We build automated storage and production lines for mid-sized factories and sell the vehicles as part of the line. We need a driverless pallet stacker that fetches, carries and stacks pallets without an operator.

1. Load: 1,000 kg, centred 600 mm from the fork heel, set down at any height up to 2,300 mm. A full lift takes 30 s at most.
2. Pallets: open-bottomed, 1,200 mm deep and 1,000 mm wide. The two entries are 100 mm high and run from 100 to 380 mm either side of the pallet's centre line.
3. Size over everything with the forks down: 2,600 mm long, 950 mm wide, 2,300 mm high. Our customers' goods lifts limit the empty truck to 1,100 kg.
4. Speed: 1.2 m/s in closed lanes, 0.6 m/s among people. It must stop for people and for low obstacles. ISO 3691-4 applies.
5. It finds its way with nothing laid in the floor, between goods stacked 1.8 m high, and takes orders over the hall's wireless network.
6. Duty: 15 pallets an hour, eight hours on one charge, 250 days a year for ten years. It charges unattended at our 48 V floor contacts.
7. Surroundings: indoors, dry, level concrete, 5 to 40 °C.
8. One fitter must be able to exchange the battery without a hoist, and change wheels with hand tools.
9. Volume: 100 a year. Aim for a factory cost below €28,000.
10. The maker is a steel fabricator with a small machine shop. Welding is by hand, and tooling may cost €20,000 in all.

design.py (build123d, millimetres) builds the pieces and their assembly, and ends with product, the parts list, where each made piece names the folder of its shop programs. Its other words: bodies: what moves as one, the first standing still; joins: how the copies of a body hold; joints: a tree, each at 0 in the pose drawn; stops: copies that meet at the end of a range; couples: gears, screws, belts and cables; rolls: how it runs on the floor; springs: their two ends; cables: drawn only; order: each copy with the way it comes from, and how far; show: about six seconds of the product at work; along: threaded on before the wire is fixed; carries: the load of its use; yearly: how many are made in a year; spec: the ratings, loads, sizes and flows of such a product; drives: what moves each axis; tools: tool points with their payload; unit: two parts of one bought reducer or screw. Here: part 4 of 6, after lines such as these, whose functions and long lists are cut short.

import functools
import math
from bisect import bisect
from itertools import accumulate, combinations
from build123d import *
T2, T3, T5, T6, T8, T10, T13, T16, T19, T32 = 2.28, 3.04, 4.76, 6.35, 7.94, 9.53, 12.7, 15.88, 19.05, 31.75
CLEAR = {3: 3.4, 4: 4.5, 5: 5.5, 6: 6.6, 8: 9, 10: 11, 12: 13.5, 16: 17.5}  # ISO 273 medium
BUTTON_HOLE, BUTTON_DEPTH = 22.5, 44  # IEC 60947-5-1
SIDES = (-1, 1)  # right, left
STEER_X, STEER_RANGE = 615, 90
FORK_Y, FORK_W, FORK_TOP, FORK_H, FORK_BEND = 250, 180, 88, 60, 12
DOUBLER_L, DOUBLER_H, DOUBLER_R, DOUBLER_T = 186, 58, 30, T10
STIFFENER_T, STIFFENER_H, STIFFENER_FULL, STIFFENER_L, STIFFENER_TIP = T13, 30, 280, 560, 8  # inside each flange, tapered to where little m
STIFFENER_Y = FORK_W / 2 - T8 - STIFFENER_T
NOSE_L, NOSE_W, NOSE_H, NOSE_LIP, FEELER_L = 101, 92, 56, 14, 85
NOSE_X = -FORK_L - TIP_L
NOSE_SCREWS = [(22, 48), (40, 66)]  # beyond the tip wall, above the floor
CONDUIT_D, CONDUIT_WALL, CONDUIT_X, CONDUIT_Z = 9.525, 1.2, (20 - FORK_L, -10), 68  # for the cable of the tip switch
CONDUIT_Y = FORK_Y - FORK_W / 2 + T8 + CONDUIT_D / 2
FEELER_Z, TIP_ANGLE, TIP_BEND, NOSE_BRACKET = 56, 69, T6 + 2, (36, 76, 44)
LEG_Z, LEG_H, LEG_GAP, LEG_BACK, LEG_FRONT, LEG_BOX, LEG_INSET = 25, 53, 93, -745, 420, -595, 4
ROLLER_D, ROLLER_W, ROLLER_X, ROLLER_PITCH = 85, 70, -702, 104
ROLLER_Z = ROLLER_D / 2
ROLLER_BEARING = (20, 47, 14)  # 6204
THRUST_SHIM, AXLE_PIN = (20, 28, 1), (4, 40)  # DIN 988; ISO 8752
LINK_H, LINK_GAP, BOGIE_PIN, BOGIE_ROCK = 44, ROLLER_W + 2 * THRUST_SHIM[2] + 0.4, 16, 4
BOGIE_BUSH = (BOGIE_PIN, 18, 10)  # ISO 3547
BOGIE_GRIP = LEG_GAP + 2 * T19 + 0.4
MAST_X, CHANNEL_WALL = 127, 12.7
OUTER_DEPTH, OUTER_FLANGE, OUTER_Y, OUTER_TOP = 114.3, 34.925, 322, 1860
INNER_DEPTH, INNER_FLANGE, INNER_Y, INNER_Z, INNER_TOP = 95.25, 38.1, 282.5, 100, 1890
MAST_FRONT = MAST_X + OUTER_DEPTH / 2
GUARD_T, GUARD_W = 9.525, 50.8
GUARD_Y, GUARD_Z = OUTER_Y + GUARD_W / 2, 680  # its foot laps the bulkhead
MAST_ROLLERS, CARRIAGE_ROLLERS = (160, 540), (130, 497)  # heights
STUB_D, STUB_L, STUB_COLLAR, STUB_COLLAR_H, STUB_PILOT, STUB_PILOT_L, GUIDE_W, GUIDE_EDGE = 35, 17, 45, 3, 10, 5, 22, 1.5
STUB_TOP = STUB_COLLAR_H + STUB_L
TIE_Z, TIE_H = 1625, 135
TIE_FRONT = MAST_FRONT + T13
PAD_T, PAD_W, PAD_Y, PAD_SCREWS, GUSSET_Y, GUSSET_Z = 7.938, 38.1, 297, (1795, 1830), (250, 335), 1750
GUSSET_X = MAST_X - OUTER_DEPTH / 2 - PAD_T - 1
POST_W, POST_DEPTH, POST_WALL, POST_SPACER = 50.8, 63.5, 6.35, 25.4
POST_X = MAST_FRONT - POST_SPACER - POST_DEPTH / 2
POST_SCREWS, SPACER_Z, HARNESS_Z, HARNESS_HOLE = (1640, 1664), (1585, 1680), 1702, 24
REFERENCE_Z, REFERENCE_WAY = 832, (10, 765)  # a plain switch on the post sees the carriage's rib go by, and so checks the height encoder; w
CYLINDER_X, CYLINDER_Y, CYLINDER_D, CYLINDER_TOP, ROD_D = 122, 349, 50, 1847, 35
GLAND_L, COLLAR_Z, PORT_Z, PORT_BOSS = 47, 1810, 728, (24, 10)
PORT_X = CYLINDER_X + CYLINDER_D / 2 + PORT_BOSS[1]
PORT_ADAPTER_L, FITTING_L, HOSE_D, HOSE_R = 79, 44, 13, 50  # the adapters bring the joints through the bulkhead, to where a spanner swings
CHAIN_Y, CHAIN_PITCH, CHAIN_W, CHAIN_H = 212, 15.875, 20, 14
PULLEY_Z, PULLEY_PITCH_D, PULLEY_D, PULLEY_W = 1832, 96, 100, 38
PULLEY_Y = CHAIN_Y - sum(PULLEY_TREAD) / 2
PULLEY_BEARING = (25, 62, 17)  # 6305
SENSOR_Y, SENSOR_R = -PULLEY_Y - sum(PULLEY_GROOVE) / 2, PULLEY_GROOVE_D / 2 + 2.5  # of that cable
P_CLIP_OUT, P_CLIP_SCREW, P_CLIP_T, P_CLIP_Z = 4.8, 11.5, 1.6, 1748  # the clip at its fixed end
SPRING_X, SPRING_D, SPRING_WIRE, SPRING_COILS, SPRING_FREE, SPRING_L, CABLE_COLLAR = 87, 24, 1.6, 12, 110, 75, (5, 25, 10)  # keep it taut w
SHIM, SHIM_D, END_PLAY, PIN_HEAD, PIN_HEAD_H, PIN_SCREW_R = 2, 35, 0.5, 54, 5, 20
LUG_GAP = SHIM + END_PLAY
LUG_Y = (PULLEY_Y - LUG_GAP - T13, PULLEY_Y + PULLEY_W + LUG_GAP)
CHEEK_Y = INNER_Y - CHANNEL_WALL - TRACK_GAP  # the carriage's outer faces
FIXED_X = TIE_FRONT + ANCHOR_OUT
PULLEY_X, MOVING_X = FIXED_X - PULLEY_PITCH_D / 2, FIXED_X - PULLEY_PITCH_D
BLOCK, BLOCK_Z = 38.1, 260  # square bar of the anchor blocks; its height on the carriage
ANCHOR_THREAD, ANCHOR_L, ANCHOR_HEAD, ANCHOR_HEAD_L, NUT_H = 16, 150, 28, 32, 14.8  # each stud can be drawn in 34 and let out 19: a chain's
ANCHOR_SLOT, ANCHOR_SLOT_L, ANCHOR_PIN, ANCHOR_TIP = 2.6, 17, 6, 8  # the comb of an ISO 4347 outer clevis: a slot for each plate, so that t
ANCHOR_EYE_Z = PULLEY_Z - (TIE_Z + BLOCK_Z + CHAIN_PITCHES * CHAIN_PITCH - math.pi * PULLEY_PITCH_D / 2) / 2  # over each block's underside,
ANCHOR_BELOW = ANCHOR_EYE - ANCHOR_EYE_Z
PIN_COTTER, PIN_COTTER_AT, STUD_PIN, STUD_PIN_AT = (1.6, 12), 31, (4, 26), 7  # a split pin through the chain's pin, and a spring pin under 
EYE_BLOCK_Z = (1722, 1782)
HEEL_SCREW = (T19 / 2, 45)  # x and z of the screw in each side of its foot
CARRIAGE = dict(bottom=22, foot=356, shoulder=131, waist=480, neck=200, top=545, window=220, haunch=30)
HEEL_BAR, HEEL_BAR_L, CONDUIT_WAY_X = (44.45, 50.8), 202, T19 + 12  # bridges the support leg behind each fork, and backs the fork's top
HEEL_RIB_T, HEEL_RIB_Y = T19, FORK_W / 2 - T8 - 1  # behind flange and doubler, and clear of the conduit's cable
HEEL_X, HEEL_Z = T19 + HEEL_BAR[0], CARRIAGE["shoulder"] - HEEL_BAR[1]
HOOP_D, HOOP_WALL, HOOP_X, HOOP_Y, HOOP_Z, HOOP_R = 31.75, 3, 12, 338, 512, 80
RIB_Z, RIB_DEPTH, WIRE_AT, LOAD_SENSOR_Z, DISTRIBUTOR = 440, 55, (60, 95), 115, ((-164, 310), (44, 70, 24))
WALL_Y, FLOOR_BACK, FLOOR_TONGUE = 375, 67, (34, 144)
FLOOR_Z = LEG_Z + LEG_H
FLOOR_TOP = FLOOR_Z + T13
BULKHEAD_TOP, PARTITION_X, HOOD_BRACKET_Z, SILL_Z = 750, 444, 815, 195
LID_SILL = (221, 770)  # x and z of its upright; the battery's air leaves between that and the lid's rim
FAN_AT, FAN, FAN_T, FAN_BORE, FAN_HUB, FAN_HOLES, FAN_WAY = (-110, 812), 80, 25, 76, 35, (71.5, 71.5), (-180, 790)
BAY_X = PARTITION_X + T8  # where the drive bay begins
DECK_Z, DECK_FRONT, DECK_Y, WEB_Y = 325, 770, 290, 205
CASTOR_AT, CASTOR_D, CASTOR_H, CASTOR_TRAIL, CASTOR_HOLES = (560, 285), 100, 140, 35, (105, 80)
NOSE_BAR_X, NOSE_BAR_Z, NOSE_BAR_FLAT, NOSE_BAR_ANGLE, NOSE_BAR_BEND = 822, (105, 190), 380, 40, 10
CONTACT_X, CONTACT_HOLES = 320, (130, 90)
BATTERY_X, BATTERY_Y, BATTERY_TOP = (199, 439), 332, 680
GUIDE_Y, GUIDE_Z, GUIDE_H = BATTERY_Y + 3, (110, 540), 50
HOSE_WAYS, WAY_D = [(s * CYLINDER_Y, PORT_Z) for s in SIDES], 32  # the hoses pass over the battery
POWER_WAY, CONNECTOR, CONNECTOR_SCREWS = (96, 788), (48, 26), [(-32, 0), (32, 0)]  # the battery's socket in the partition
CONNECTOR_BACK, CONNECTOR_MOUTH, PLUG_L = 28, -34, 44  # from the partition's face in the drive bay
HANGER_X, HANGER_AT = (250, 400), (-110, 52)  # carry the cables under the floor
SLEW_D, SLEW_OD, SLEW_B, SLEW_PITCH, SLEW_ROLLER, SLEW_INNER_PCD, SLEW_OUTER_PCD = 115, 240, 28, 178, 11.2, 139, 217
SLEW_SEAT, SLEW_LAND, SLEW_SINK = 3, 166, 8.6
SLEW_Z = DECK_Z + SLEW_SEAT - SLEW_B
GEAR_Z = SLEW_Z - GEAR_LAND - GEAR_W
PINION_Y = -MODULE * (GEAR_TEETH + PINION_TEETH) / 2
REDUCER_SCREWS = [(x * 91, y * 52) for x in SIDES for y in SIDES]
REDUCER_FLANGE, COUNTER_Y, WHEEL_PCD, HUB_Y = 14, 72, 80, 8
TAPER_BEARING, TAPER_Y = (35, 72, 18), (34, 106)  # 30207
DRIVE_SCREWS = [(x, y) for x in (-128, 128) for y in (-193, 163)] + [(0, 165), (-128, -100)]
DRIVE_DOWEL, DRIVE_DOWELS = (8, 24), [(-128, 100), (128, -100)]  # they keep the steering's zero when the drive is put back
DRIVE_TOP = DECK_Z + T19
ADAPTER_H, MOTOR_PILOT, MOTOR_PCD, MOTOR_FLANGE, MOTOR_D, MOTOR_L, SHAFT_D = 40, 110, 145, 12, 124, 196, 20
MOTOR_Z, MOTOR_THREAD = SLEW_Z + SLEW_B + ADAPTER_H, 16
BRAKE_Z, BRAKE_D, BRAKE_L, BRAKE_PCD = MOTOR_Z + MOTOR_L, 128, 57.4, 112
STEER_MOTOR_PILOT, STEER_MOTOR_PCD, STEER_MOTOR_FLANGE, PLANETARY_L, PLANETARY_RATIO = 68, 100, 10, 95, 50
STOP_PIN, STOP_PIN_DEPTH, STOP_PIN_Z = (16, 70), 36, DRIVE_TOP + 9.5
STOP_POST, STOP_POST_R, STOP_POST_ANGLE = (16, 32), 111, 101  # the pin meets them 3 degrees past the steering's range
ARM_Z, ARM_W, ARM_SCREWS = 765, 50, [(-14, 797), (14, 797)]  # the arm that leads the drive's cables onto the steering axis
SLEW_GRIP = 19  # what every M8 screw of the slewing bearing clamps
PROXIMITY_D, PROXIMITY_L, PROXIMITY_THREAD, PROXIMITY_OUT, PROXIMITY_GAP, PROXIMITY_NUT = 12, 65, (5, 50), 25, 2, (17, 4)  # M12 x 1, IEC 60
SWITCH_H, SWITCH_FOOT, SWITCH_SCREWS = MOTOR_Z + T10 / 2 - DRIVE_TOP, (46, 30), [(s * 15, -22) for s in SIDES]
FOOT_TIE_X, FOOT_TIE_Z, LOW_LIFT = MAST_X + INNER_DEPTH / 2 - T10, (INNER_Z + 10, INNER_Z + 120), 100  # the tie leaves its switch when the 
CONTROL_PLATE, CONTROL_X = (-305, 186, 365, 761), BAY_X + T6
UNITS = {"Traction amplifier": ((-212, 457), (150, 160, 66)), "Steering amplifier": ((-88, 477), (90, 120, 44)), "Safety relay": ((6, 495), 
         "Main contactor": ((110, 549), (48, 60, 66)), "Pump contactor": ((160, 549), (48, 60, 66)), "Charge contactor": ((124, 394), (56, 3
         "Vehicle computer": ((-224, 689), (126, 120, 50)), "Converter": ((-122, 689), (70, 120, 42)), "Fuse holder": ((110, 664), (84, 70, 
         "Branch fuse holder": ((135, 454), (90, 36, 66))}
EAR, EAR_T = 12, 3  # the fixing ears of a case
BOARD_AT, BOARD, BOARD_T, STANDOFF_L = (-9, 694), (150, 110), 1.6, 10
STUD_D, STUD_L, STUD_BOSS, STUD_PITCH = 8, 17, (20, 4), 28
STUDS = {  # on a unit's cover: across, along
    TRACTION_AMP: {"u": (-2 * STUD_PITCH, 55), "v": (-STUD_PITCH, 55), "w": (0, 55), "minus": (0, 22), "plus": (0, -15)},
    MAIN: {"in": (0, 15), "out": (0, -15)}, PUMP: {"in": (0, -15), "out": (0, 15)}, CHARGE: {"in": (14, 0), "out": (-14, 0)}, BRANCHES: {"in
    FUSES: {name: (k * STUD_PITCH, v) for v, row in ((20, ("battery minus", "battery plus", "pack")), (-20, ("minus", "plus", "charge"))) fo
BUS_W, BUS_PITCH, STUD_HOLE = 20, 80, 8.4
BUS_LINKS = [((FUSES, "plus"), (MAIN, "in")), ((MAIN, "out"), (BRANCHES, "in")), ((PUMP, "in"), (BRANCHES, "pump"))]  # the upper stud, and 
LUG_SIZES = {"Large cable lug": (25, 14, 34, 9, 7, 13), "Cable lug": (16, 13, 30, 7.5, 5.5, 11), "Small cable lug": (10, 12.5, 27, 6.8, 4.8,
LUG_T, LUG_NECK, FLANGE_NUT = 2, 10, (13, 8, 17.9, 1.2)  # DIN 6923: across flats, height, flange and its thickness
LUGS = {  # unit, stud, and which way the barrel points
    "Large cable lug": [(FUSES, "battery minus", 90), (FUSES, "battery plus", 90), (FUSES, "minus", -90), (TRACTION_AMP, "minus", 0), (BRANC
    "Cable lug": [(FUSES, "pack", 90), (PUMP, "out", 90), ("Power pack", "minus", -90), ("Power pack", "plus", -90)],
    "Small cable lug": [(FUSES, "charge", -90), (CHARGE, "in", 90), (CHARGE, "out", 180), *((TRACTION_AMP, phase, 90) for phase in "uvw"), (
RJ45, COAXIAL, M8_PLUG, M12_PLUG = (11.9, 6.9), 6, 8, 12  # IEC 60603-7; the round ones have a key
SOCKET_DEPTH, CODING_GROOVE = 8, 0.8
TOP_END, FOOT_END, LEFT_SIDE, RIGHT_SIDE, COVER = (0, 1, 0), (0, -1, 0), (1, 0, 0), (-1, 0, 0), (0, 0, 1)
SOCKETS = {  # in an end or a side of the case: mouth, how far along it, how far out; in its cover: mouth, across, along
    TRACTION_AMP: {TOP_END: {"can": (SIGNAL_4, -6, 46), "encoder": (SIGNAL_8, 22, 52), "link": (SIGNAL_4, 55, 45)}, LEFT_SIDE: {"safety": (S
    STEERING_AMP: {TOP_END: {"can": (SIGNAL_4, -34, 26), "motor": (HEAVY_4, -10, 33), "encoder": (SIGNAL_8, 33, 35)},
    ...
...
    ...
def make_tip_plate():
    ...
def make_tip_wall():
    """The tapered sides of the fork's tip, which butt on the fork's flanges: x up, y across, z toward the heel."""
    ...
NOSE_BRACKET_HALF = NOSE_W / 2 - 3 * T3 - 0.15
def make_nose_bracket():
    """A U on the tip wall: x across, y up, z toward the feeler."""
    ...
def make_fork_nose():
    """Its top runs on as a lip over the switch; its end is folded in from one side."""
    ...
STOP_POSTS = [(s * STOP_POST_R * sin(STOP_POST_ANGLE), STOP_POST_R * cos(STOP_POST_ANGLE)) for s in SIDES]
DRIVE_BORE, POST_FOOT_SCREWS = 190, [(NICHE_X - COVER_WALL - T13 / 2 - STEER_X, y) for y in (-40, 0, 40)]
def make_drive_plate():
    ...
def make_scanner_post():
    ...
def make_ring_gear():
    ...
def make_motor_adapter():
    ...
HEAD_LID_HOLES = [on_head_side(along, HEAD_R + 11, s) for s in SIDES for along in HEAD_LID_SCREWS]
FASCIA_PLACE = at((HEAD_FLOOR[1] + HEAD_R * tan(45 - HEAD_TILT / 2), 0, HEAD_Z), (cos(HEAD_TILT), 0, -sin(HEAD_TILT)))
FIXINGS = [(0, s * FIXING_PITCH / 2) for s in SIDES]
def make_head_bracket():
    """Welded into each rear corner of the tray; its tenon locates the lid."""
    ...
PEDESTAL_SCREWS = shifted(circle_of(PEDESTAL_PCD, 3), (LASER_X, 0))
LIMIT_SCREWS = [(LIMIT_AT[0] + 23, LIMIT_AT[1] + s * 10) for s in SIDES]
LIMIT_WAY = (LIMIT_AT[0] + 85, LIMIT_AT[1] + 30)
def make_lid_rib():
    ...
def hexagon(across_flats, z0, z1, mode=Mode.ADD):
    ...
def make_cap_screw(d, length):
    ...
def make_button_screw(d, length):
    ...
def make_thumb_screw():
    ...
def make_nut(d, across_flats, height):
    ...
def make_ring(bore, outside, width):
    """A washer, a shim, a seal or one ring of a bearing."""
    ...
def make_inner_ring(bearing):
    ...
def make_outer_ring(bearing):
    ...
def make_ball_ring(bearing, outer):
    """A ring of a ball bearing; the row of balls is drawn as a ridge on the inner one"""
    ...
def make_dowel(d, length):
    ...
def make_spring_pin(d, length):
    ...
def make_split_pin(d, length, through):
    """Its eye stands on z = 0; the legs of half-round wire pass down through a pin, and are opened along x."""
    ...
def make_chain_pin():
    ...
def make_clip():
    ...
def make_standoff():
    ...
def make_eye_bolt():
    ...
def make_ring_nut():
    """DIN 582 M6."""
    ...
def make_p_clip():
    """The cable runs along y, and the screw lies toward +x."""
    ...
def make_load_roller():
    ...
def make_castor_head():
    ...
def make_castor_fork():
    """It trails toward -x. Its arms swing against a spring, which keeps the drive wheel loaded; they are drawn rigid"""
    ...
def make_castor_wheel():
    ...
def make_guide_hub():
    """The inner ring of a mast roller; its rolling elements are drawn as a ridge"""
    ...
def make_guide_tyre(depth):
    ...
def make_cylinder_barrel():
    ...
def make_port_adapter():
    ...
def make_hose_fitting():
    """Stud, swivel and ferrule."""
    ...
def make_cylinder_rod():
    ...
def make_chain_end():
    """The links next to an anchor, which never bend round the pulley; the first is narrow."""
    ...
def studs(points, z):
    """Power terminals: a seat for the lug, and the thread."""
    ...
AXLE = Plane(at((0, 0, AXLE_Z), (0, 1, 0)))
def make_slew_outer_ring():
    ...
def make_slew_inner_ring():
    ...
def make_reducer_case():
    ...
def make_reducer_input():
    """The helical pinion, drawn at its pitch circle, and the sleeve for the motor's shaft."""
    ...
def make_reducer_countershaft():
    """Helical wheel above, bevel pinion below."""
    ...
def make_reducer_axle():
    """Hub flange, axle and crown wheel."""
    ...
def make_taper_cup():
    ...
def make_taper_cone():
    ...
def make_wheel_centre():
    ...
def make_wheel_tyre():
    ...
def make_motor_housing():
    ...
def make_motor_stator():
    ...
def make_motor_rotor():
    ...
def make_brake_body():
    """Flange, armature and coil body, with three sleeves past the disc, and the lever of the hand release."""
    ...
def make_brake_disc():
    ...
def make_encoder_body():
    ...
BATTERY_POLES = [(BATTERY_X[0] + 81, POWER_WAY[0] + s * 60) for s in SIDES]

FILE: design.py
def make_battery():
    """Twenty-four cells in a steel tray, with two holes for drawing hooks in each end; its poles are capped."""
    middle = sum(BATTERY_X) / 2
    with BuildPart() as battery:
        block(*BATTERY_X, -BATTERY_Y, BATTERY_Y, FLOOR_TOP, BATTERY_TOP)
        block(BATTERY_X[0] + 4, BATTERY_X[1] - 4, 16 - BATTERY_Y, BATTERY_Y - 16, BATTERY_TOP - 16, BATTERY_TOP, CUT)
        with Locations((middle, 0, BATTERY_TOP - 12)):
            with GridLocations(77, 78, 3, 8):
                Box(73, 74, 8)
                Cylinder(11, 14, align=(Align.CENTER, Align.CENTER, Align.MIN))
        rod(26, BATTERY_TOP - 16, BATTERY_TOP + 8, BATTERY_POLES)
        for side in SIDES:
            rod(25, side * (BATTERY_Y - 14), side * BATTERY_Y, [(middle + s * 80, BATTERY_TOP - 40) for s in SIDES], Plane.XZ, CUT)
    return battery.part


def make_fan_frame():
    """Its outlet lies on z = 0; the corners are closed round the screws."""
    with BuildPart() as frame:
        with BuildSketch():
            RectangleRounded(FAN, FAN, 3.5)
            holes(FAN_BORE, [(0, 0)])
            holes(4.3, corners(FAN_HOLES))
        extrude(amount=FAN_T)
        with BuildSketch():
            Circle(FAN_HUB / 2)
            for turn in (45, -45):
                Rectangle(FAN_BORE + 2, 4, rotation=turn)
        extrude(amount=3)
        turned([(0, 3), (4, 3), (4, 12), (8, 12), (8, 16), (0, 16)])
    return frame.part


def make_fan_rotor():
    with BuildPart() as rotor:
        with Locations((0, 0, FAN_T / 2 + 1.5)), PolarLocations((FAN_BORE + FAN_HUB) / 4 - 2, 7):
            Box((FAN_BORE - FAN_HUB) / 2, 20, 1.5, rotation=(50, 0, 0))
        rod(FAN_HUB, 3.4, FAN_T - 0.5)
        turned([(0, 3), (4.05, 3), (4.05, 11.95), (8.05, 11.95), (8.05, 16.05), (0, 16.05)], mode=CUT)
    return rotor.part


def make_battery_socket():
    """It stands in the partition's window, with its flange on z = 0 and its mouth toward the battery."""
    wide, high = CONNECTOR
    with BuildPart() as socket:
        block(-wide / 2, wide / 2, -high / 2, high / 2, CONNECTOR_MOUTH, CONNECTOR_BACK)
        block(CONNECTOR_SCREWS[0][0] - 6, CONNECTOR_SCREWS[1][0] + 6, -high / 2, high / 2, 0, EAR_T)
        block(3.9 - wide / 2, wide / 2 - 3.9, 3.9 - high / 2, high / 2 - 3.9, CONNECTOR_MOUTH, 0, CUT)
        block(-6, 6, 3.2 - high / 2, high / 2 - 3.2, -10.1, -4, CUT)
        rod(CLEAR[5], 0, EAR_T, CONNECTOR_SCREWS, mode=CUT)
    return socket.part


def make_battery_plug():
    wide, high = CONNECTOR
    with BuildPart() as plug:
        block(-wide / 2, wide / 2, -high / 2, high / 2, CONNECTOR_MOUTH - PLUG_L, CONNECTOR_MOUTH)
        block(4 - wide / 2, wide / 2 - 4, 4 - high / 2, high / 2 - 4, CONNECTOR_MOUTH, -1)
        with BuildSketch(Plane.YZ):  # the detent
            outline(mirrored([(high / 2 - 4, -10), (high / 2 - 3.5, -9.5), (high / 2 - 3.5, -8), (high / 2 - 4, -5)]))
        extrude(amount=5, both=True)
    return plug.part


def make_charging_block():
    with BuildPart() as contacts:
        block(-75, 75, -55, 55, -8, 0)
        block(-70, 70, -36, 36, -40, -8)
        for side in SIDES:
            block(-60, 60, side * 8, side * 30, -46, -40)
        rod(CLEAR[6], -8, 0, corners(CONTACT_HOLES), mode=CUT)
    return contacts.part


CASES = {name: unit[1] for name, unit in {**UNITS, **HEAD_UNITS, "Sensor distributor": DISTRIBUTOR}.items()}


def socket_place(name, socket):
    (wide, high, deep), (face, _, u, v) = CASES[name], PLUGS[name, socket]
    return Pos(u, v, deep) if face == COVER else at((face[0] * wide / 2 or u, face[1] * high / 2 or u, v), face)


def coding(name, socket):
    """Where a socket's grooves lie: three of eight places along its mouth, or the one key of a standard socket."""
    mouth = PLUGS[name, socket][1]
    if mouth in (RJ45, COAXIAL, M8_PLUG, M12_PLUG):
        return [(0, (mouth[1] if mouth == RJ45 else mouth) / 2)]
    places = [((k - 1.5) * mouth[0] / 4, s * mouth[1] / 2) for k in range(4) for s in SIDES]
    return list(combinations(places, 3))[[key for key, plug in PLUGS.items() if plug[1] == mouth].index((name, socket))]


def make_cased_unit(name):
    """An electric unit with an ear at each end and a coded socket for each plug; those on the control plate have studs or cooling ribs."""
    wide, high, deep = CASES[name]
    with BuildPart() as unit:
        with BuildSketch():
            RectangleRounded(wide, high + 2 * EAR, 3)
            holes(CLEAR[4], unit_ears((0, 0), CASES[name]))
        extrude(amount=EAR_T)
        block(-wide / 2, wide / 2, -high / 2, high / 2, EAR_T, deep)
        if name in STUDS:
            studs(STUDS[name].values(), deep)
        elif name in UNITS:
            with Locations((0, 0, deep)):
                with GridLocations(16, 0, int(wide / 16) - 1, 1):
                    Box(8, high - 30, 6, mode=CUT)
        for sockets in SOCKETS[name].values():
            for socket, (mouth, *_) in sockets.items():
                with BuildSketch(Plane(socket_place(name, socket))):
                    Rectangle(*mouth) if isinstance(mouth, tuple) else Circle(mouth / 2)
                    with Locations(*coding(name, socket)):
                        Rectangle(CODING_GROOVE, 2 * CODING_GROOVE)
                extrude(amount=-SOCKET_DEPTH, mode=CUT)
    return unit.part


def make_bus_link():
    """Joins a stud to the one below it."""
    with BuildPart() as link:
        with BuildSketch():
            SlotCenterPoint((0, -BUS_PITCH / 2), (0, 0), BUS_W)
            holes(STUD_HOLE, [(0, 0), (0, -BUS_PITCH)])
        extrude(amount=T3)
    return link.part


def lug_axis(size):
    """The place of the barrel's mouth, with z along the cable."""
    _, _, length, barrel, *_ = LUG_SIZES[size]
    return at((length, 0, barrel / 2 + 0.2), (1, 0, 0))


@functools.cache
def make_lug(size):
    _, palm, length, barrel, bore, deep = LUG_SIZES[size]
    with BuildPart() as lug:
        with BuildSketch():
            Circle(palm / 2)
            outline([(x, y) for y, x in mirrored([(palm / 2, 0), (palm / 2, LUG_NECK), (bore / 2, length - deep - 1)])])
            holes(STUD_HOLE, [(0, 0)])
        extrude(amount=LUG_T)
        turned([(0, LUG_NECK - length), (barrel / 2, -deep - 4), (barrel / 2, 0), (bore / 2, 0), (bore / 2, -deep), (0, -deep)], Plane(lug_axis(size)))
    return lug.part


def make_flange_nut():
    across_flats, height, flange, thick = FLANGE_NUT
    with BuildPart() as nut:
        hexagon(across_flats, 0, height)
        rod(flange, 0, thick)
        rod(STUD_D, 0, height, mode=CUT)
    return nut.part


def make_height_encoder():
    with BuildPart() as encoder:
        block(-20, 20, -46, 46, 0, 4)
        block(-24, 24, -30, 30, 0, 70)
        rod(44, 24, 55, [(0, 38)], Plane.YZ)
        rod(10, 70, 80)
        rod(CLEAR[6], 0, 4, [(0, y - WIRE_AT[1]) for _, y in ENCODER_EARS], mode=CUT)
    return encoder.part


def make_load_sensor():
    with BuildPart() as sensor:
        rod(18, 1, 50)
        hexagon(24, T19, T19 + 4)
        rod(12, 50, 60)
    return sensor.part


def make_proximity_switch():
    """Its face lies on z = 0, and looks along z."""
    with BuildPart() as switch:
        rod(PROXIMITY_D - 1.5, -PROXIMITY_L, 0)
        rod(PROXIMITY_D, *(-z for z in PROXIMITY_THREAD))
    return switch.part


def make_limit_switch(feeler):
    """A switch behind an M16 bush; with a feeler, or with a stem whose screwed eye sets a cord's pull."""
    with BuildPart() as switch:
        block(-17, 17, -17, 17, -34, 0)
        rod(16, 0, 20)
        if feeler:
            turned([(0, 20), (3.5, 20), (3.5, 38), (1, 48), (1, 20 + feeler), (0, 20 + feeler)])  # a coil that runs out into a wire
        else:
            rod(8, 20, 30)
            with Locations(Location((0, 0, CORD_EYE - 6), (0, 90, 0))):
                Torus(4.5, 1.5)
    return switch.part


LIMIT_CASE = Location((-12, -8, 48), (0, LIMIT_TILT, 0))

def make_mast_switch():
    """Its lens looks up at the top tie, and sees it only while the mast is down."""
    with BuildPart() as switch:
        block(-8, 30, -18, 18, 0, EAR_T)
        block(-8, -4, -18, 18, 0, 40)
        with Locations(LIMIT_CASE):
            Box(40, 44, 44)
        rod(12, 22, 24, [(11, 0)], Plane(LIMIT_CASE))
        rod(CLEAR[4], 0, EAR_T, shifted(LIMIT_SCREWS, (-LIMIT_AT[0], -LIMIT_AT[1])), mode=CUT)
    return switch.part


def make_scanner_housing():
    half, lens = SCANNER_W / 2, SCANNER_DEPTH - SCANNER_W / 2
    with BuildPart() as scanner:
        block(0, SCANNER_BACK, -half, half, 0, SCANNER_H)
        for low, high, corner in ((0, SCANNER_WINDOW[0], 30), (SCANNER_WINDOW[1], SCANNER_H, 18)):
            with BuildSketch(Plane.XY.offset(low)):
                outline([(x, y) for y, x in mirrored([(half, SCANNER_BACK), (half, SCANNER_DEPTH - corner), (half - corner, SCANNER_DEPTH)])])
            extrude(amount=high - low)
        chamfer(scanner.faces().sort_by(Axis.Z)[-1].edges(), 4)
        block(SCANNER_DEPTH - 12, SCANNER_DEPTH, -22, 22, SCANNER_H - 16, SCANNER_H, CUT)  # the window of its lamps
        block(10, 46, -45, 45, SCANNER_H - 1.5, SCANNER_H, CUT)  # the cover of its plugs
        for side in SIDES:
            rod(6, side * half, side * (half - 12), [(x - SCANNER_X, z - SCANNER_Z) for x, z in SCANNER_SCREWS], Plane.XZ, CUT)
    return scanner.part


def make_scanner_window():
    with BuildPart() as window:
        turned([(0, SCANNER_WINDOW[0]), (66, SCANNER_WINDOW[0]), (74, SCANNER_WINDOW[1]), (0, SCANNER_WINDOW[1])])
        block(-100, -4, -100, 100, 0, SCANNER_H, CUT)
    return window.part


def make_laser_body():
    with BuildPart() as laser:
        turned([(0, -95), (PEDESTAL_HOLE / 2 - 2, -95), (PEDESTAL_HOLE / 2 - 2, 0), (LASER_D / 2, 0), (LASER_D / 2, LASER_H - 5), (LASER_D / 2 - 5, LASER_H), (10.05, LASER_H),
                (10.05, LASER_H - 20), (16.05, LASER_H - 20), (16.05, LASER_H - 40), (0, LASER_H - 40)])
        rod(5, 0, 12, circle_of(LASER_PCD, 3, 60), mode=CUT)
    return laser.part


def make_laser_cap():
    with BuildPart() as cap:
        turned([(0, -39.95), (16, -39.95), (16, -20.05), (10, -20.05), (10, 2), (CAP_D / 2, 2), (CAP_D / 2 - 2, CAP_H - 6), (CAP_D / 2 - 8, CAP_H), (0, CAP_H)])
        rod(26, CAP_D / 2 - 9, CAP_D, [(0, CAP_H / 2)], Plane.YZ, CUT)  # lens
    return cap.part


def make_side_lamp():
    with BuildPart() as lamp:
        with BuildSketch():
            RectangleRounded(*LAMP[:2], 10)
        extrude(amount=LAMP[2])
        fillet(lamp.edges().group_by(Axis.Z)[-1], 5)
        for y in (s * (LAMP[1] / 2 - 11) for s in SIDES):  # the screws of its lens
            rod(7, LAMP[2], LAMP[2] + 1.5, [(0, y)])
            block(-4, 4, y - 0.5, y + 0.5, LAMP[2] + 0.5, LAMP[2] + 2, CUT)
        rod(4, 0, 11, FIXINGS, mode=CUT)
    return lamp.part


def make_beacon():
    with BuildPart() as beacon:
        rod(BEACON_D, 0, BEACON_H)
        fillet(beacon.edges().group_by(Axis.Z)[-1], 14)
        rod(4, 0, 11, FIXINGS, mode=CUT)
    return beacon.part


def make_sounder_base():
    with BuildPart() as base:
        turned([(0, 0), (SOUNDER_D / 2, 0), (SOUNDER_D / 2 - 4, SOUNDER_H), (0, SOUNDER_H)])
        rod(4, 0, 11, FIXINGS, mode=CUT)
    return base.part


def make_sounder_lens():
    with BuildPart() as lens:
        turned([(0, 0), (SOUNDER_D / 2 - 5, 0), (SOUNDER_D / 2 - 8, SOUNDER_TIP - 6), (SOUNDER_D / 2 - 14, SOUNDER_TIP), (0, SOUNDER_TIP)])
    return lens.part


def make_depth_camera():
    """Hangs on its foot, which covers the cable's hole; z points down, and its two lenses look down and ahead."""
    (deep, wide, thick), (high, across_lenses, body) = CAMERA_FOOT, CAMERA
    case = Location((0, 0, CAMERA_DROP), (0, CAMERA_TILT, 0))
    with BuildPart() as camera:
        block(-deep / 2, deep / 2, -wide / 2, wide / 2, 0, thick)
        with Locations(case):
            Box(high, across_lenses, body)
        rod(16, body / 2 - 1, body / 2, [(0, s * 32) for s in SIDES], Plane(case), CUT)  # lenses
        rod(4, 0, 11, FIXINGS, mode=CUT)
    return camera.part


def make_aerial():
    with BuildPart() as aerial:
        turned([(0, -12), (6, -12), (6, 0), (11, 0), (11, 24), (6, 32), (3, AERIAL_H), (0, AERIAL_H)])
    return aerial.part


def make_panel_unit(bezel, body, screws, screen, keys):
    """A bezel with a screen and a row of keys, and the case behind the fascia."""
    with BuildPart() as unit:
        with BuildSketch():
            RectangleRounded(*bezel, 4 + keys)
        extrude(amount=8)
        block(-body[0] / 2, body[0] / 2, -body[1] / 2, body[1] / 2, -45, 0)
        with BuildSketch(Plane.XY.offset(8)):
            RectangleRounded(screen + 6, bezel[1] - 14, 2 + keys)
        extrude(amount=-0.5, mode=CUT)  # the keypad's foil
        block(-screen / 2, screen / 2, 4, 32, 6.5, 8, CUT)
        rod(16, 7, 9.5, [(28 * (k - (keys - 1) / 2), -25) for k in range(keys)])
        rod(3, 0, 7, screws, mode=CUT)
    return unit.part


BUTTON_BODY = [(0, -BUTTON_DEPTH), (10, -BUTTON_DEPTH), (10, -13), (11, -13), (11, 0), (14.75, 0)]  # the contacts lie behind the thread


def make_push_button(knob=False):
    with BuildPart() as button:
        turned([*BUTTON_BODY, (14.75, 10), (12, 10), (12, 15), (0, 15)])
        if knob:
            block(-2, 2, -11, 11, 15, 32)
    return button.part


def make_stop_button():
    with BuildPart() as button:
        turned([*BUTTON_BODY, (14.75, 24), (20, 29), (20, 43), (17, 46), (0, 46)])
    return button.part


def make_run_lamp():
    with BuildPart() as lamp:
        turned([*BUTTON_BODY, (14.75, 5), (12, 9), (6, 12), (0, 12)])
    return lamp.part


def make_pendant_socket():
    """Under its cap, a keyed socket for the hand control."""
    with BuildPart() as socket:
        turned([*BUTTON_BODY, (14.75, 5), (13.5, 6), (0, 6)])
    return socket.part


@functools.cache
def make_bush(hole, length):
    """A rubber sleeve that is squeezed into a hole which a cable or hose passes; its collar lies on z = 0."""
    r = hole / 2
    with BuildPart() as bush:
        turned([(r - 1.7, 1.5), (r + 2, 1.5), (r + 2, 0), (r + 0.35, 0), (r + 0.35, 1.5 - length), (r - 0.5, -length), (r - 1.7, -length)])
    return bush.part


def make_cable_clamp():
    """A comb that holds the cables which drop down the partition."""
    with BuildPart() as clamp:
        block(CLEAT_SCREWS[0] - 6, CLEAT_SCREWS[1] + 6, -8, 8, 0, 18)
        for d, y in DROPS.values():
            rod(d, -8, 8, [(y, DROP_OUT)], Plane.XZ, CUT)
            block(y - 0.35 * d, y + 0.35 * d, -8, 8, 0, DROP_OUT, CUT)
        rod(CLEAR[6], 0, 18, [(y, 0) for y in CLEAT_SCREWS], mode=CUT)
    return clamp.part


# ---------------------------------------------------------------- places

UP, DOWN, AHEAD, ASTERN, LEFT, RIGHT = (0, 0, 1), (0, 0, -1), (1, 0, 0), (-1, 0, 0), (0, 1, 0), (0, -1, 0)
STEER = Pos(STEER_X, 0, 0)
HUB = STEER * AXLE.location
PLANETARY = STEER * Pos(0, PINION_Y, DRIVE_TOP)
SERVO = PLANETARY * Pos(0, 0, PLANETARY_L)
FORKS = [s * FORK_Y for s in SIDES]
ROLLERS = [(ROLLER_X + s * ROLLER_PITCH / 2, y, ROLLER_Z) for y in FORKS for s in SIDES]
ROLLER_SEATS = [at(p, LEFT) * Pos(0, 0, z) for p in ROLLERS for z in (-ROLLER_W / 2, ROLLER_W / 2 - ROLLER_BEARING[2])]
ROLLER_SHIMS = [at(p, LEFT) * Pos(0, 0, z) for p in ROLLERS for z in (-ROLLER_W / 2 - THRUST_SHIM[2], ROLLER_W / 2)]
CASTORS = [(CASTOR_AT[0], s * CASTOR_AT[1], 0) for s in SIDES]
MAST_STUBS = [at((MAST_X, s * INNER_Y, z), (0, s, 0), UP) * Rot(0, 0, 90) for s in SIDES for z in MAST_ROLLERS]
CARRIAGE_STUBS = [at((MAST_X, s * CHEEK_Y, z), (0, s, 0), UP) * Rot(0, 0, 90) for s in SIDES for z in CARRIAGE_ROLLERS]
ON_STUB = Pos(0, 0, STUB_COLLAR_H)
PULLEYS = [at((PULLEY_X, s * PULLEY_Y, PULLEY_Z), (0, s, 0), UP) for s in SIDES]
PULLEY_SEATS = [place * Pos(0, 0, z) for place in PULLEYS for z in (0, PULLEY_W - PULLEY_BEARING[2])]
ANCHORS = [Pos(x, s * CHAIN_Y, z) for x, z in ((FIXED_X, TIE_Z), (MOVING_X, BLOCK_Z)) for s in SIDES]  # under each block
CHAIN_PINS = [place * at((0, s * ANCHOR_HEAD / 2, ANCHOR_EYE_Z), (0, -s, 0), DOWN) for place, s in zip(ANCHORS, 2 * SIDES)]  # heads outboard
SPRING_FOOT = Pos(SPRING_X, SENSOR_Y, RIB_Z - SPRING_L)
CONTROL, BOARD_PLACE = across(CONTROL_X), across(CONTROL_X + STANDOFF_L) * Pos(*BOARD_AT)
PACK = Pos(BAY_X, *PACK_AT)
FASCIA_FRONT = FASCIA_PLACE * Pos(0, 0, T2)
LASER = Pos(LASER_X, 0, HEAD_TOP + PEDESTAL_H + LASER_SHIM[2])
FLIP = Rot(180, 0, 0)
CORD_SWITCHES = [across(NOSE_BAR_X - T6) * Pos(*point) for point in CORDS]
TIP_SWITCHES = [at((NOSE_X - NOSE_L + T3, y, FEELER_Z), ASTERN) for y in FORKS]
PROXIMITY_PLACES = [place * at((0, PROXIMITY_OUT, SWITCH_H), LEFT) for place in SWITCH_BRACKETS]
SKIRT_SEAT, FAN_PLACE = SKIRT_LAND_PLANE.location, across(PARTITION_X - FAN_T) * Pos(*FAN_AT)
PORTS = [across(PORT_X) * Pos(*way) for way in HOSE_WAYS]
FITTINGS = [*(port * Pos(0, 0, PORT_ADAPTER_L) for port in PORTS), *(PACK * Pos(*port, PACK_BLOCK[2] / 2) for port in PACK_PORTS)]
HOOD_SEATS, EYE_SEATS, ON_WASHER = [plane.location for plane in LAND_PLANES], [place * Pos(0, 0, T5) for place in BAND_EYE_PLACES], Pos(0, 0, WASHER)
UNIT_PLACES = {**{name: CONTROL * Pos(*unit[0]) for name, unit in UNITS.items()}, **{name: Pos(*unit[0], SHELF_TOP) for name, unit in HEAD_UNITS.items()},
               "Sensor distributor": across(T19) * Pos(*DISTRIBUTOR[0])}
BUSHES = {"Small cable bush": [*((f"Tip wall-{k}", across(NOSE_X + T6) * Pos(y, FEELER_Z)) for k, y in enumerate(FORKS, 1)),
                               *((f"Heel bar-{k}", Pos(CONDUIT_WAY_X, s * CONDUIT_Y, CARRIAGE["shoulder"])) for k, s in enumerate(SIDES, 1)),
                               ("Carriage rib-1", Pos(SPRING_X, SENSOR_Y, RIB_Z + T13)), ("Head lid-1", Pos(*LIMIT_WAY, HEAD_TOP)), ("Partition-1", across(BAY_X) * Pos(*FAN_WAY)),
                               ("Head post-1", at((POST_X + REFERENCE_WAY[0], POST_W / 2, REFERENCE_WAY[1]), LEFT))],
          "Cable bush": [*(("Floor plate-1", Pos(*way, FLOOR_Z) * FLIP) for way in FLOOR_WAYS), ("Head post-1", across(MAST_FRONT - POST_SPACER) * Pos(0, HARNESS_Z)),
                         ("Outer tie-1", across(TIE_FRONT) * Pos(0, HARNESS_Z)), ("Scanner post-1", at((NICHE_X - COVER_WALL - T13, 0, SCANNER_CABLE_Z), ASTERN))],
          "Large cable bush": [*(("Partition-1", across(BAY_X) * Pos(*way)) for way in HOSE_WAYS), *((f"Cable hanger-{k}", across(x + T6) * Pos(*HANGER_AT)) for k, x in enumerate(HANGER_X, 1)),
                               ("Head lid-1", Pos(LASER_X, 0, HEAD_TOP)), ("Cable arm-1", Pos(STEER_X, 0, ARM_Z + T6))]}
CLINCHES = {"Small clinch nut": [*(("Head tray-1", Pos(*p, HEAD_TOP - 2 * T2) * FLIP) for p in HEAD_LID_HOLES), *(("Head tray-1", FASCIA_PLACE * Pos(*p, -T2) * FLIP) for p in FASCIA_SCREWS),
                                 *(("Head lid-1", Pos(*p, HEAD_TOP - T2) * FLIP) for p in LIMIT_SCREWS)],
            "Clinch nut": [*((f"Nose bracket-{k}", at((NOSE_X - x, y + s * (NOSE_BRACKET_HALF + T3), z), (0, -s, 0))) for k, y in enumerate(FORKS, 1) for s in SIDES for x, z in NOSE_SCREWS),
                           *(("Head lid-1", Pos(*p, HEAD_TOP - T2) * FLIP) for p in PEDESTAL_SCREWS)]}
GUSSETS = [across(GUSSET_X) * Pos(s * PAD_Y, 0) for s in SIDES]
P_CLIP = across(TIE_FRONT) * Pos(SENSOR_Y, P_CLIP_Z)
CONNECTOR_PLACE = across(BAY_X) * Pos(*POWER_WAY)
STUD_SEATS = {**{(unit, name): UNIT_PLACES[unit] * Pos(*point, CASES[unit][2] + STUD_BOSS[1]) for unit in STUDS for name, point in STUDS[unit].items()},
              **{("Power pack", name): PACK * Pos(*point, PACK_TOP + STUD_BOSS[1]) for name, point in PACK_STUDS.items()}}
STUD_TOPS, LUG_PLACES = {stud: seat * Pos(0, 0, T3 * any(stud in link for link in BUS_LINKS)) for stud, seat in STUD_SEATS.items()}, {}
for end in (end for ends in LUGS.values() for end in ends):  # on each stud: the link, the lugs, the nut
    LUG_PLACES[end] = STUD_TOPS[end[:2]] * Rot(0, 0, end[2])
    STUD_TOPS[end[:2]] *= Pos(0, 0, LUG_T)


def facing(side, x, y, z):
    """The place of a piece on that side whose +y points inboard."""
    return Pos(x, side * y, z) * Rot(0, 0, 90 + 90 * side)


def each(place, points, piece, z=0, flipped=False):
    """Copies of a screw at points of a plane, with their heads toward its z or, flipped, away from it."""
    return [place * Pos(*p, z) * (FLIP if flipped else Pos()) * piece for p in points]


def sideways(y, points, piece, middle=0):
    """Copies of a screw at points (x, z) on both sides, heads outward."""
    return [at((x, middle + s * y, z), (0, s, 0)) * piece for s in SIDES for x, z in points]


if __name__ == "__main__":
    cap, button, here = make_cap_screw, make_button_screw, Pos()
    leg_bar, leg_plate, castor_plate, deck_web, hood_bracket = make_leg_bar(), make_leg_plate(), make_castor_plate(), make_deck_web(), make_hood_bracket()
    link, axle, bogie_pin, clip, load_roller = make_bogie_link(), make_roller_axle(), make_bogie_pin(), make_clip(), make_load_roller()
    castor_head, castor_fork, castor_wheel = make_castor_head(), make_castor_fork(), make_castor_wheel()
    outer_upright, inner_upright, guard, collar, anchor_block = make_outer_upright(), make_inner_upright(), make_cylinder_guard(), make_cylinder_collar(), make_anchor_block()
    gusset, pad, lug, stub, guide_hub = make_tie_gusset(), make_guide_pad(), make_pulley_lug(), make_roller_stub(), make_guide_hub()
    mast_tyre, carriage_tyre, barrel, plunger = make_guide_tyre(OUTER_DEPTH), make_guide_tyre(INNER_DEPTH), make_cylinder_barrel(), make_cylinder_rod()
    pulley, pulley_pin, anchor, anchor_pin, chain_end = make_chain_pulley(), make_pulley_pin(), make_chain_anchor(), make_chain_pin(), make_chain_end()
    spacer, axle_pin, thrust_pad = make_roller_spacer(), make_spring_pin(*AXLE_PIN), make_thrust_pad()
    pin_cotter, stud_pin = make_split_pin(*PIN_COTTER, ANCHOR_PIN), make_spring_pin(*STUD_PIN)
    cheek, hoop, fork, doubler, tip_plate, tip_wall = make_carriage_cheek(), make_hoop(), make_fork(), make_fork_doubler(), make_tip_plate(), make_tip_wall()
    nose_bracket, nose, tip_switch, cord_switch = make_nose_bracket(), make_fork_nose(), make_limit_switch(FEELER_L - 20), make_limit_switch(0)
    cup, cone, stop_post, battery_clamp, standoff = make_taper_cup(), make_taper_cone(), make_dowel(*STOP_POST), make_battery_clamp(), make_standoff()
    lamp, aerial, push_button, button_ring, washer = make_side_lamp(), make_aerial(), make_push_button(), make_nut(22, 27, 5), make_ring(6.4, 12, WASHER)
    hoop_foot, head_bracket, band_clamp, ring_nut, thumb_screw = make_hoop_foot(), make_head_bracket(), make_band_clamp(), make_ring_nut(), make_thumb_screw()
    port_adapter, hose_fitting, lid_rib, stiffener = make_port_adapter(), make_hose_fitting(), make_lid_rib(), make_fork_stiffener()
    battery_guide, hanger, heel_bar, heel_rib, conduit = make_battery_guide(), make_cable_hanger(), make_heel_bar(), make_heel_rib(), make_fork_conduit()
    unit, cable_clamp, bus_link, flange_nut = lambda name: UNIT_PLACES[name] * make_cased_unit(name), make_cable_clamp(), make_bus_link(), make_flange_nut()
    hook, band_seat, switch_bracket, proximity_switch = make_panel_hook(), make_band_seat(), make_switch_bracket(), make_proximity_switch()
    tapers = [HUB * Pos(0, 0, TAPER_Y[0]), HUB * Pos(0, 0, TAPER_Y[1] + TAPER_BEARING[2]) * FLIP]

    assembly = Compound(children=[
        Pos(0, 0, FLOOR_Z) * make_floor_plate(),  # Floor plate-1
        *[place * leg_bar for y in FORKS for place in lengthwise(LEG_GAP / 2, T19, y)],  # Leg bar
        *[Pos(0, y, z) * leg_plate for y in FORKS for z in (LEG_Z + LEG_INSET, FLOOR_Z - LEG_INSET - T10)],  # Leg plate
        across(MAST_FRONT) * make_bulkhead(),  # Bulkhead-1
        across(PARTITION_X) * make_partition(),  # Partition-1
        lengthwise(WALL_Y, T6)[0] * make_side_wall(),  # Side wall-1
        lengthwise(WALL_Y, T6)[1] * make_open_side_wall(),  # Open side wall-1
        at((LID_SILL[0] - 2 * T3, 0, BULKHEAD_TOP), UP, RIGHT) * make_lid_sill(),  # Lid sill-1
        *[Pos(0, 0, z) * lengthwise(GUIDE_Y, T6)[0] * battery_guide for z in GUIDE_Z],  # Battery guide
        *[across(x) * hanger for x in HANGER_X],  # Cable hanger
        *[facing(s, *CASTOR_AT, CASTOR_H) * Rot(0, 0, 180) * castor_plate for s in SIDES],  # Castor plate
        *[place * deck_web for place in lengthwise(WEB_Y, T10)],  # Deck web
        Pos(STEER_X, 0, DECK_Z - T13) * make_deck(),  # Deck-1
        at((NOSE_BAR_X, 0, NOSE_BAR_Z[0]), ASTERN, UP) * make_nose_bar(),  # Nose bar-1
        at((0, T13 / 2, 0), RIGHT) * make_skirt_bracket(),  # Skirt bracket-1
        *[place * hood_bracket for place in lengthwise(LAND_AT[1] - T13 / 2, T13)],  # Hood bracket
        *[facing(s, MAST_X, OUTER_Y, FLOOR_TOP) * outer_upright for s in SIDES],  # Outer upright
        *[facing(s, MAST_FRONT - GUARD_T / 2, GUARD_Y, GUARD_Z) * guard for s in SIDES],  # Cylinder guard
        *[at((CYLINDER_X, s * CYLINDER_Y, COLLAR_Z + (1 - s) * T10 / 2), (0, 0, s)) * collar for s in SIDES],  # Cylinder collar
        across(MAST_FRONT) * make_outer_tie(),  # Outer tie-1
        Pos(POST_X, 0, FLOOR_TOP) * make_head_post(),  # Head post-1
        Pos(MAST_FRONT - POST_SPACER, 0, 0) * make_post_spacer(),  # Post spacer-1
        *each(across(TIE_FRONT), [(0, z) for z in POST_SCREWS], cap(6, 45)),  # Post screw
        *[place * Rot(0, 0, turn) * anchor_block for place, turn in zip(ANCHORS, (0, 0, 90, -90))],  # Anchor block
        Pos(TIE_FRONT + BLOCK / 2, 0, EYE_BLOCK_Z[0]) * make_eye_block(),  # Eye block-1
        Pos(TIE_FRONT + BLOCK / 2, 0, EYE_BLOCK_Z[1]) * Rot(0, 0, 90) * make_eye_bolt(),  # Lifting eye-1

        *[Pos(ROLLER_X, 0, ROLLER_Z) * place * link for y in FORKS for place in lengthwise(LINK_GAP / 2, T10, y)],  # Bogie link
        *[at((ROLLER_X, y + s * (LINK_GAP / 2 + T10), ROLLER_Z), (0, -s, 0)) * make_ring(*BOGIE_BUSH) for y in FORKS for s in SIDES],  # Bogie bush
        *[at(p, LEFT) * axle for p in ROLLERS],  # Roller axle
        *[Pos(x, y + s * (LINK_GAP + T10) / 2, z - AXLE_PIN[1] / 2) * axle_pin for x, y, z in ROLLERS for s in SIDES],  # Axle pin
        *[at(p, LEFT) * spacer for p in ROLLERS],  # Roller spacer
        *[place * make_ring(*THRUST_SHIM) for place in ROLLER_SHIMS],  # Axle shim
        *[at(p, LEFT) * load_roller for p in ROLLERS],  # Load roller
        *[place * make_inner_ring(ROLLER_BEARING) for place in ROLLER_SEATS],  # Roller bearing inner ring
        *[place * make_outer_ring(ROLLER_BEARING) for place in ROLLER_SEATS],  # Roller bearing outer ring
        *[at((ROLLER_X, y, ROLLER_Z), LEFT) * bogie_pin for y in FORKS],  # Bogie pin
        *[at((ROLLER_X, y + s * BOGIE_GRIP / 2, ROLLER_Z), (0, s, 0)) * clip for y in FORKS for s in SIDES],  # Bogie clip
        *[Pos(p) * castor_head for p in CASTORS],  # Castor head
        *[Pos(p) * castor_fork for p in CASTORS],  # Castor fork
        *[at((x - CASTOR_TRAIL, y, CASTOR_D / 2), LEFT) * castor_wheel for x, y, _ in CASTORS],  # Castor wheel
        *[s for p in CASTORS for s in each(Pos(p), corners(CASTOR_HOLES), cap(8, 16), CASTOR_H - 6, True)],  # Castor screw

        *[Pos(CYLINDER_X, s * CYLINDER_Y, 0) * barrel for s in SIDES],  # Cylinder barrel
        *[Pos(CYLINDER_X, s * CYLINDER_Y, 0) * plunger for s in SIDES],  # Cylinder rod
        *each(here, [(CYLINDER_X, s * CYLINDER_Y) for s in SIDES], cap(12, 30), FLOOR_Z, True),  # Cylinder screw
        *[place * port_adapter for place in PORTS],  # Port adapter
        *[place * hose_fitting for place in FITTINGS],  # Hose fitting
        *each(here, [(CYLINDER_X, s * CYLINDER_Y) for s in SIDES], button(10, 50), INNER_TOP + T32),  # Rod screw
        *[facing(s, MAST_X, INNER_Y, INNER_Z) * inner_upright for s in SIDES],  # Inner upright
        Pos(0, 0, INNER_TOP) * make_top_tie(),  # Top tie-1
        across(FOOT_TIE_X) * make_foot_tie(),  # Foot tie-1
        *[place * Pos(0, 0, -T10) * gusset for place in GUSSETS],  # Tie gusset
        *[Pos(GUSSET_X, s * PAD_Y, 0) * pad for s in SIDES],  # Guide pad
        *[s for place in GUSSETS for s in each(place, [(0, z) for z in PAD_SCREWS], cap(6, 16), -T10, True)],  # Pad screw
        *[Pos(PULLEY_X, 0, PULLEY_Z) * place * lug for y in LUG_Y for place in lengthwise(y, T13)],  # Pulley lug

        *[place * stub for place in MAST_STUBS + CARRIAGE_STUBS],  # Roller stub
        *[place * Pos(0, 0, STUB_TOP) * make_ring(*THRUST_SHIM) for place in MAST_STUBS + CARRIAGE_STUBS],  # Roller shim
        *[place * Pos(0, 0, STUB_TOP + THRUST_SHIM[2]) * thrust_pad for place in MAST_STUBS + CARRIAGE_STUBS],  # Thrust pad
        *[place * ON_STUB * guide_hub for place in MAST_STUBS],  # Mast roller hub
        *[place * ON_STUB * mast_tyre for place in MAST_STUBS],  # Mast roller
        *[place * ON_STUB * guide_hub for place in CARRIAGE_STUBS],  # Carriage roller hub
        *[place * ON_STUB * carriage_tyre for place in CARRIAGE_STUBS],  # Carriage roller
        *[place * pulley for place in PULLEYS],  # Chain pulley
        *[place * make_ball_ring(PULLEY_BEARING, False) for place in PULLEY_SEATS],  # Pulley bearing inner ring
        *[place * make_ball_ring(PULLEY_BEARING, True) for place in PULLEY_SEATS],  # Pulley bearing outer ring
        *[place * Pos(0, 0, z) * make_ring(PULLEY_BEARING[0], SHIM_D, SHIM) for place in PULLEYS for z in (-SHIM, PULLEY_W / 2 - SHIM, PULLEY_W / 2, PULLEY_W)],  # Pulley shim
        *[place * Pos(0, 0, -LUG_GAP - T13) * pulley_pin for place in PULLEYS],  # Pulley pin
        *[place * Pos(PIN_SCREW_R, 0, -LUG_GAP - T13 - PIN_HEAD_H) * FLIP * cap(6, 16) for place in PULLEYS],  # Pin screw
        *[place * Pos(0, 0, -ANCHOR_BELOW) * anchor for place in ANCHORS],  # Chain anchor
        *[place * Pos(0, 0, z) * make_nut(16, 24, NUT_H) for z in (BLOCK, -NUT_H, -2 * NUT_H) for place in ANCHORS],  # Anchor nut
        *[place * anchor_pin for place in CHAIN_PINS],  # Anchor pin
        *[place * at((-ANCHOR_PIN / 2, 0, PIN_COTTER_AT), ASTERN) * pin_cotter for place in CHAIN_PINS],  # Pin cotter
        *[place * at((-STUD_PIN[1] / 2, 0, STUD_PIN_AT - ANCHOR_BELOW), AHEAD) * stud_pin for place in ANCHORS],  # Stud pin
        *[place * Pos(0, 0, ANCHOR_EYE_Z) * chain_end for place in ANCHORS],  # Chain end

        across(0) * make_carriage_plate(),  # Carriage plate-1
        *sideways(CARRIAGE["foot"], [HEEL_SCREW], button(6, 12)),  # Heel screw
        *[place * cheek for place in lengthwise(CHEEK_Y - T16, T16)],  # Carriage cheek
        Pos(0, 0, RIB_Z) * make_carriage_rib(),  # Carriage rib-1
        *[at((T19, s * FORK_Y, HEEL_Z + HEEL_BAR[1] / 2), (0, s, 0)) * heel_bar for s in SIDES],  # Heel bar
        *[place * heel_rib for y in FORKS for place in lengthwise(HEEL_RIB_Y, HEEL_RIB_T, y)],  # Heel rib
        *[Pos(HOOP_X, s * HOOP_Y, CARRIAGE["shoulder"]) * hoop_foot for s in SIDES],  # Hoop foot
        *[facing(s, HOOP_X, HOOP_Y, CARRIAGE["shoulder"] + T6) * hoop for s in SIDES],  # Hoop
        *[Pos(0, y, FORK_TOP - T8) * fork for y in FORKS],  # Fork
        *[place * doubler for y in FORKS for place in lengthwise(FORK_W / 2, DOUBLER_T, y)],  # Fork doubler
        *[place * stiffener for y in FORKS for place in lengthwise(STIFFENER_Y, STIFFENER_T, y)],  # Fork stiffener
        *[at((CONDUIT_X[0], s * CONDUIT_Y, CONDUIT_Z), AHEAD) * conduit for s in SIDES],  # Fork conduit
        *[Pos(0, y, FORK_TOP - T8) * tip_plate for y in FORKS],  # Tip plate
        *[at((NOSE_X, y, FORK_TOP - FORK_H), AHEAD, UP) * tip_wall for y in FORKS],  # Tip wall
        *[at((NOSE_X, y, 0), ASTERN, RIGHT) * nose_bracket for y in FORKS],  # Nose bracket
        *[Pos(NOSE_X, y, FORK_TOP - T3) * nose for y in FORKS],  # Fork nose
        *[s for y in FORKS for s in sideways(NOSE_W / 2, [(NOSE_X - x, z) for x, z in NOSE_SCREWS], button(5, 10), y)],  # Nose screw
        *[place * tip_switch for place in TIP_SWITCHES],  # Tip switch
        *[place * Pos(0, 0, T3) * make_nut(16, 24, 8) for place in TIP_SWITCHES],  # Tip switch nut
        across(0) * Pos(0, LOAD_SENSOR_Z) * make_load_sensor(),  # Load sensor-1
        unit("Sensor distributor"),  # Sensor distributor-1
        *each(across(T19), unit_ears(*DISTRIBUTOR), cap(4, 8), EAR_T),  # Distributor screw
        Pos(*WIRE_AT, RIB_Z) * FLIP * cap(6, 12),  # Wire screw-1
        SPRING_FOOT * make_cable_spring(),  # Cable spring-1
        SPRING_FOOT * FLIP * make_ring(*CABLE_COLLAR),  # Cable collar-1
        P_CLIP * make_p_clip(),  # Cable clip-1
        P_CLIP * Pos(P_CLIP_SCREW, 0, P_CLIP_T) * cap(5, 10),  # Clip screw-1
        Pos(*WIRE_AT, FLOOR_TOP) * make_height_encoder(),  # Height encoder-1
        *each(here, ENCODER_EARS, cap(6, 16), FLOOR_TOP + 4),  # Height encoder screw

        STEER * Pos(0, 0, DECK_Z) * make_drive_plate(),  # Drive plate-1
        across(NICHE_X - COVER_WALL - T13) * make_scanner_post(),  # Scanner post-1
        *each(STEER, POST_FOOT_SCREWS, cap(6, 30), DECK_Z, True),  # Post foot screw
        *each(STEER, DRIVE_SCREWS, cap(10, 30), DRIVE_TOP),  # Drive screw
        *each(STEER, DRIVE_DOWELS, make_dowel(*DRIVE_DOWEL), DECK_Z - DRIVE_DOWEL[1] / 2),  # Drive dowel
        *each(STEER, STOP_POSTS, stop_post, DECK_Z + SLEW_SEAT),  # Steering stop post
        STEER * Pos(0, 0, SLEW_Z) * make_slew_outer_ring(),  # Slewing bearing outer ring-1
        STEER * Pos(0, 0, SLEW_Z) * make_slew_inner_ring(),  # Slewing bearing inner ring-1
        *each(STEER, circle_of(SLEW_OUTER_PCD, 12), cap(8, 30), SLEW_Z + SLEW_SINK, True),  # Slewing screw
        STEER * Pos(0, 0, GEAR_Z) * make_ring_gear(),  # Ring gear-1
        *each(STEER, circle_of(SLEW_INNER_PCD, 6, 30), cap(8, 30), SLEW_Z - SLEW_GRIP, True),  # Gear screw
        STEER * Pos(0, 0, SLEW_Z + SLEW_B) * make_motor_adapter(),  # Motor adapter-1
        *each(STEER, circle_of(SLEW_INNER_PCD, 6), cap(8, 30), SLEW_Z + SLEW_B + SLEW_GRIP),  # Adapter screw
        STEER * at((0, SLEW_LAND / 2 - STOP_PIN_DEPTH, STOP_PIN_Z), LEFT) * make_dowel(*STOP_PIN),  # Steering stop pin-1
        STEER * make_reducer_case(),  # Reducer case-1
        STEER * make_reducer_input(),  # Reducer input-1
        STEER * Pos(0, COUNTER_Y) * make_reducer_countershaft(),  # Reducer countershaft-1
        HUB * make_reducer_axle(),  # Reducer axle-1
        *[place * cup for place in tapers],  # Axle bearing cup
        *[place * cone for place in tapers],  # Axle bearing cone
        HUB * Pos(0, 0, 24) * make_ring(TAPER_BEARING[0] - 1.8, 52, 7),  # Axle seal-1
        *each(STEER, REDUCER_SCREWS, cap(12, 35), GEAR_Z - REDUCER_FLANGE, True),  # Reducer screw
        HUB * make_wheel_centre(),  # Drive wheel centre-1
        HUB * make_wheel_tyre(),  # Drive wheel tyre-1
        *each(HUB, circle_of(WHEEL_PCD, 5), cap(10, 25), HUB_Y - 12, True),  # Wheel screw
        STEER * Pos(0, 0, MOTOR_Z) * make_motor_housing(),  # Traction motor housing-1
        STEER * Pos(0, 0, MOTOR_Z) * make_motor_stator(),  # Traction motor stator-1
        STEER * Pos(0, 0, MOTOR_Z) * make_motor_rotor(),  # Traction motor rotor-1
        *each(STEER, circle_of(MOTOR_PCD, 4, 45), cap(8, 25), MOTOR_Z + MOTOR_FLANGE),  # Motor screw
        STEER * Pos(0, 0, BRAKE_Z) * make_brake_body(),  # Brake body-1
        STEER * Pos(0, 0, BRAKE_Z) * make_brake_disc(),  # Brake disc-1
        *each(STEER, circle_of(BRAKE_PCD, 3), cap(6, 70), BRAKE_Z + BRAKE_L),  # Brake screw
        STEER * Pos(0, 0, BRAKE_Z + BRAKE_L) * make_encoder_body(),  # Motor encoder-1
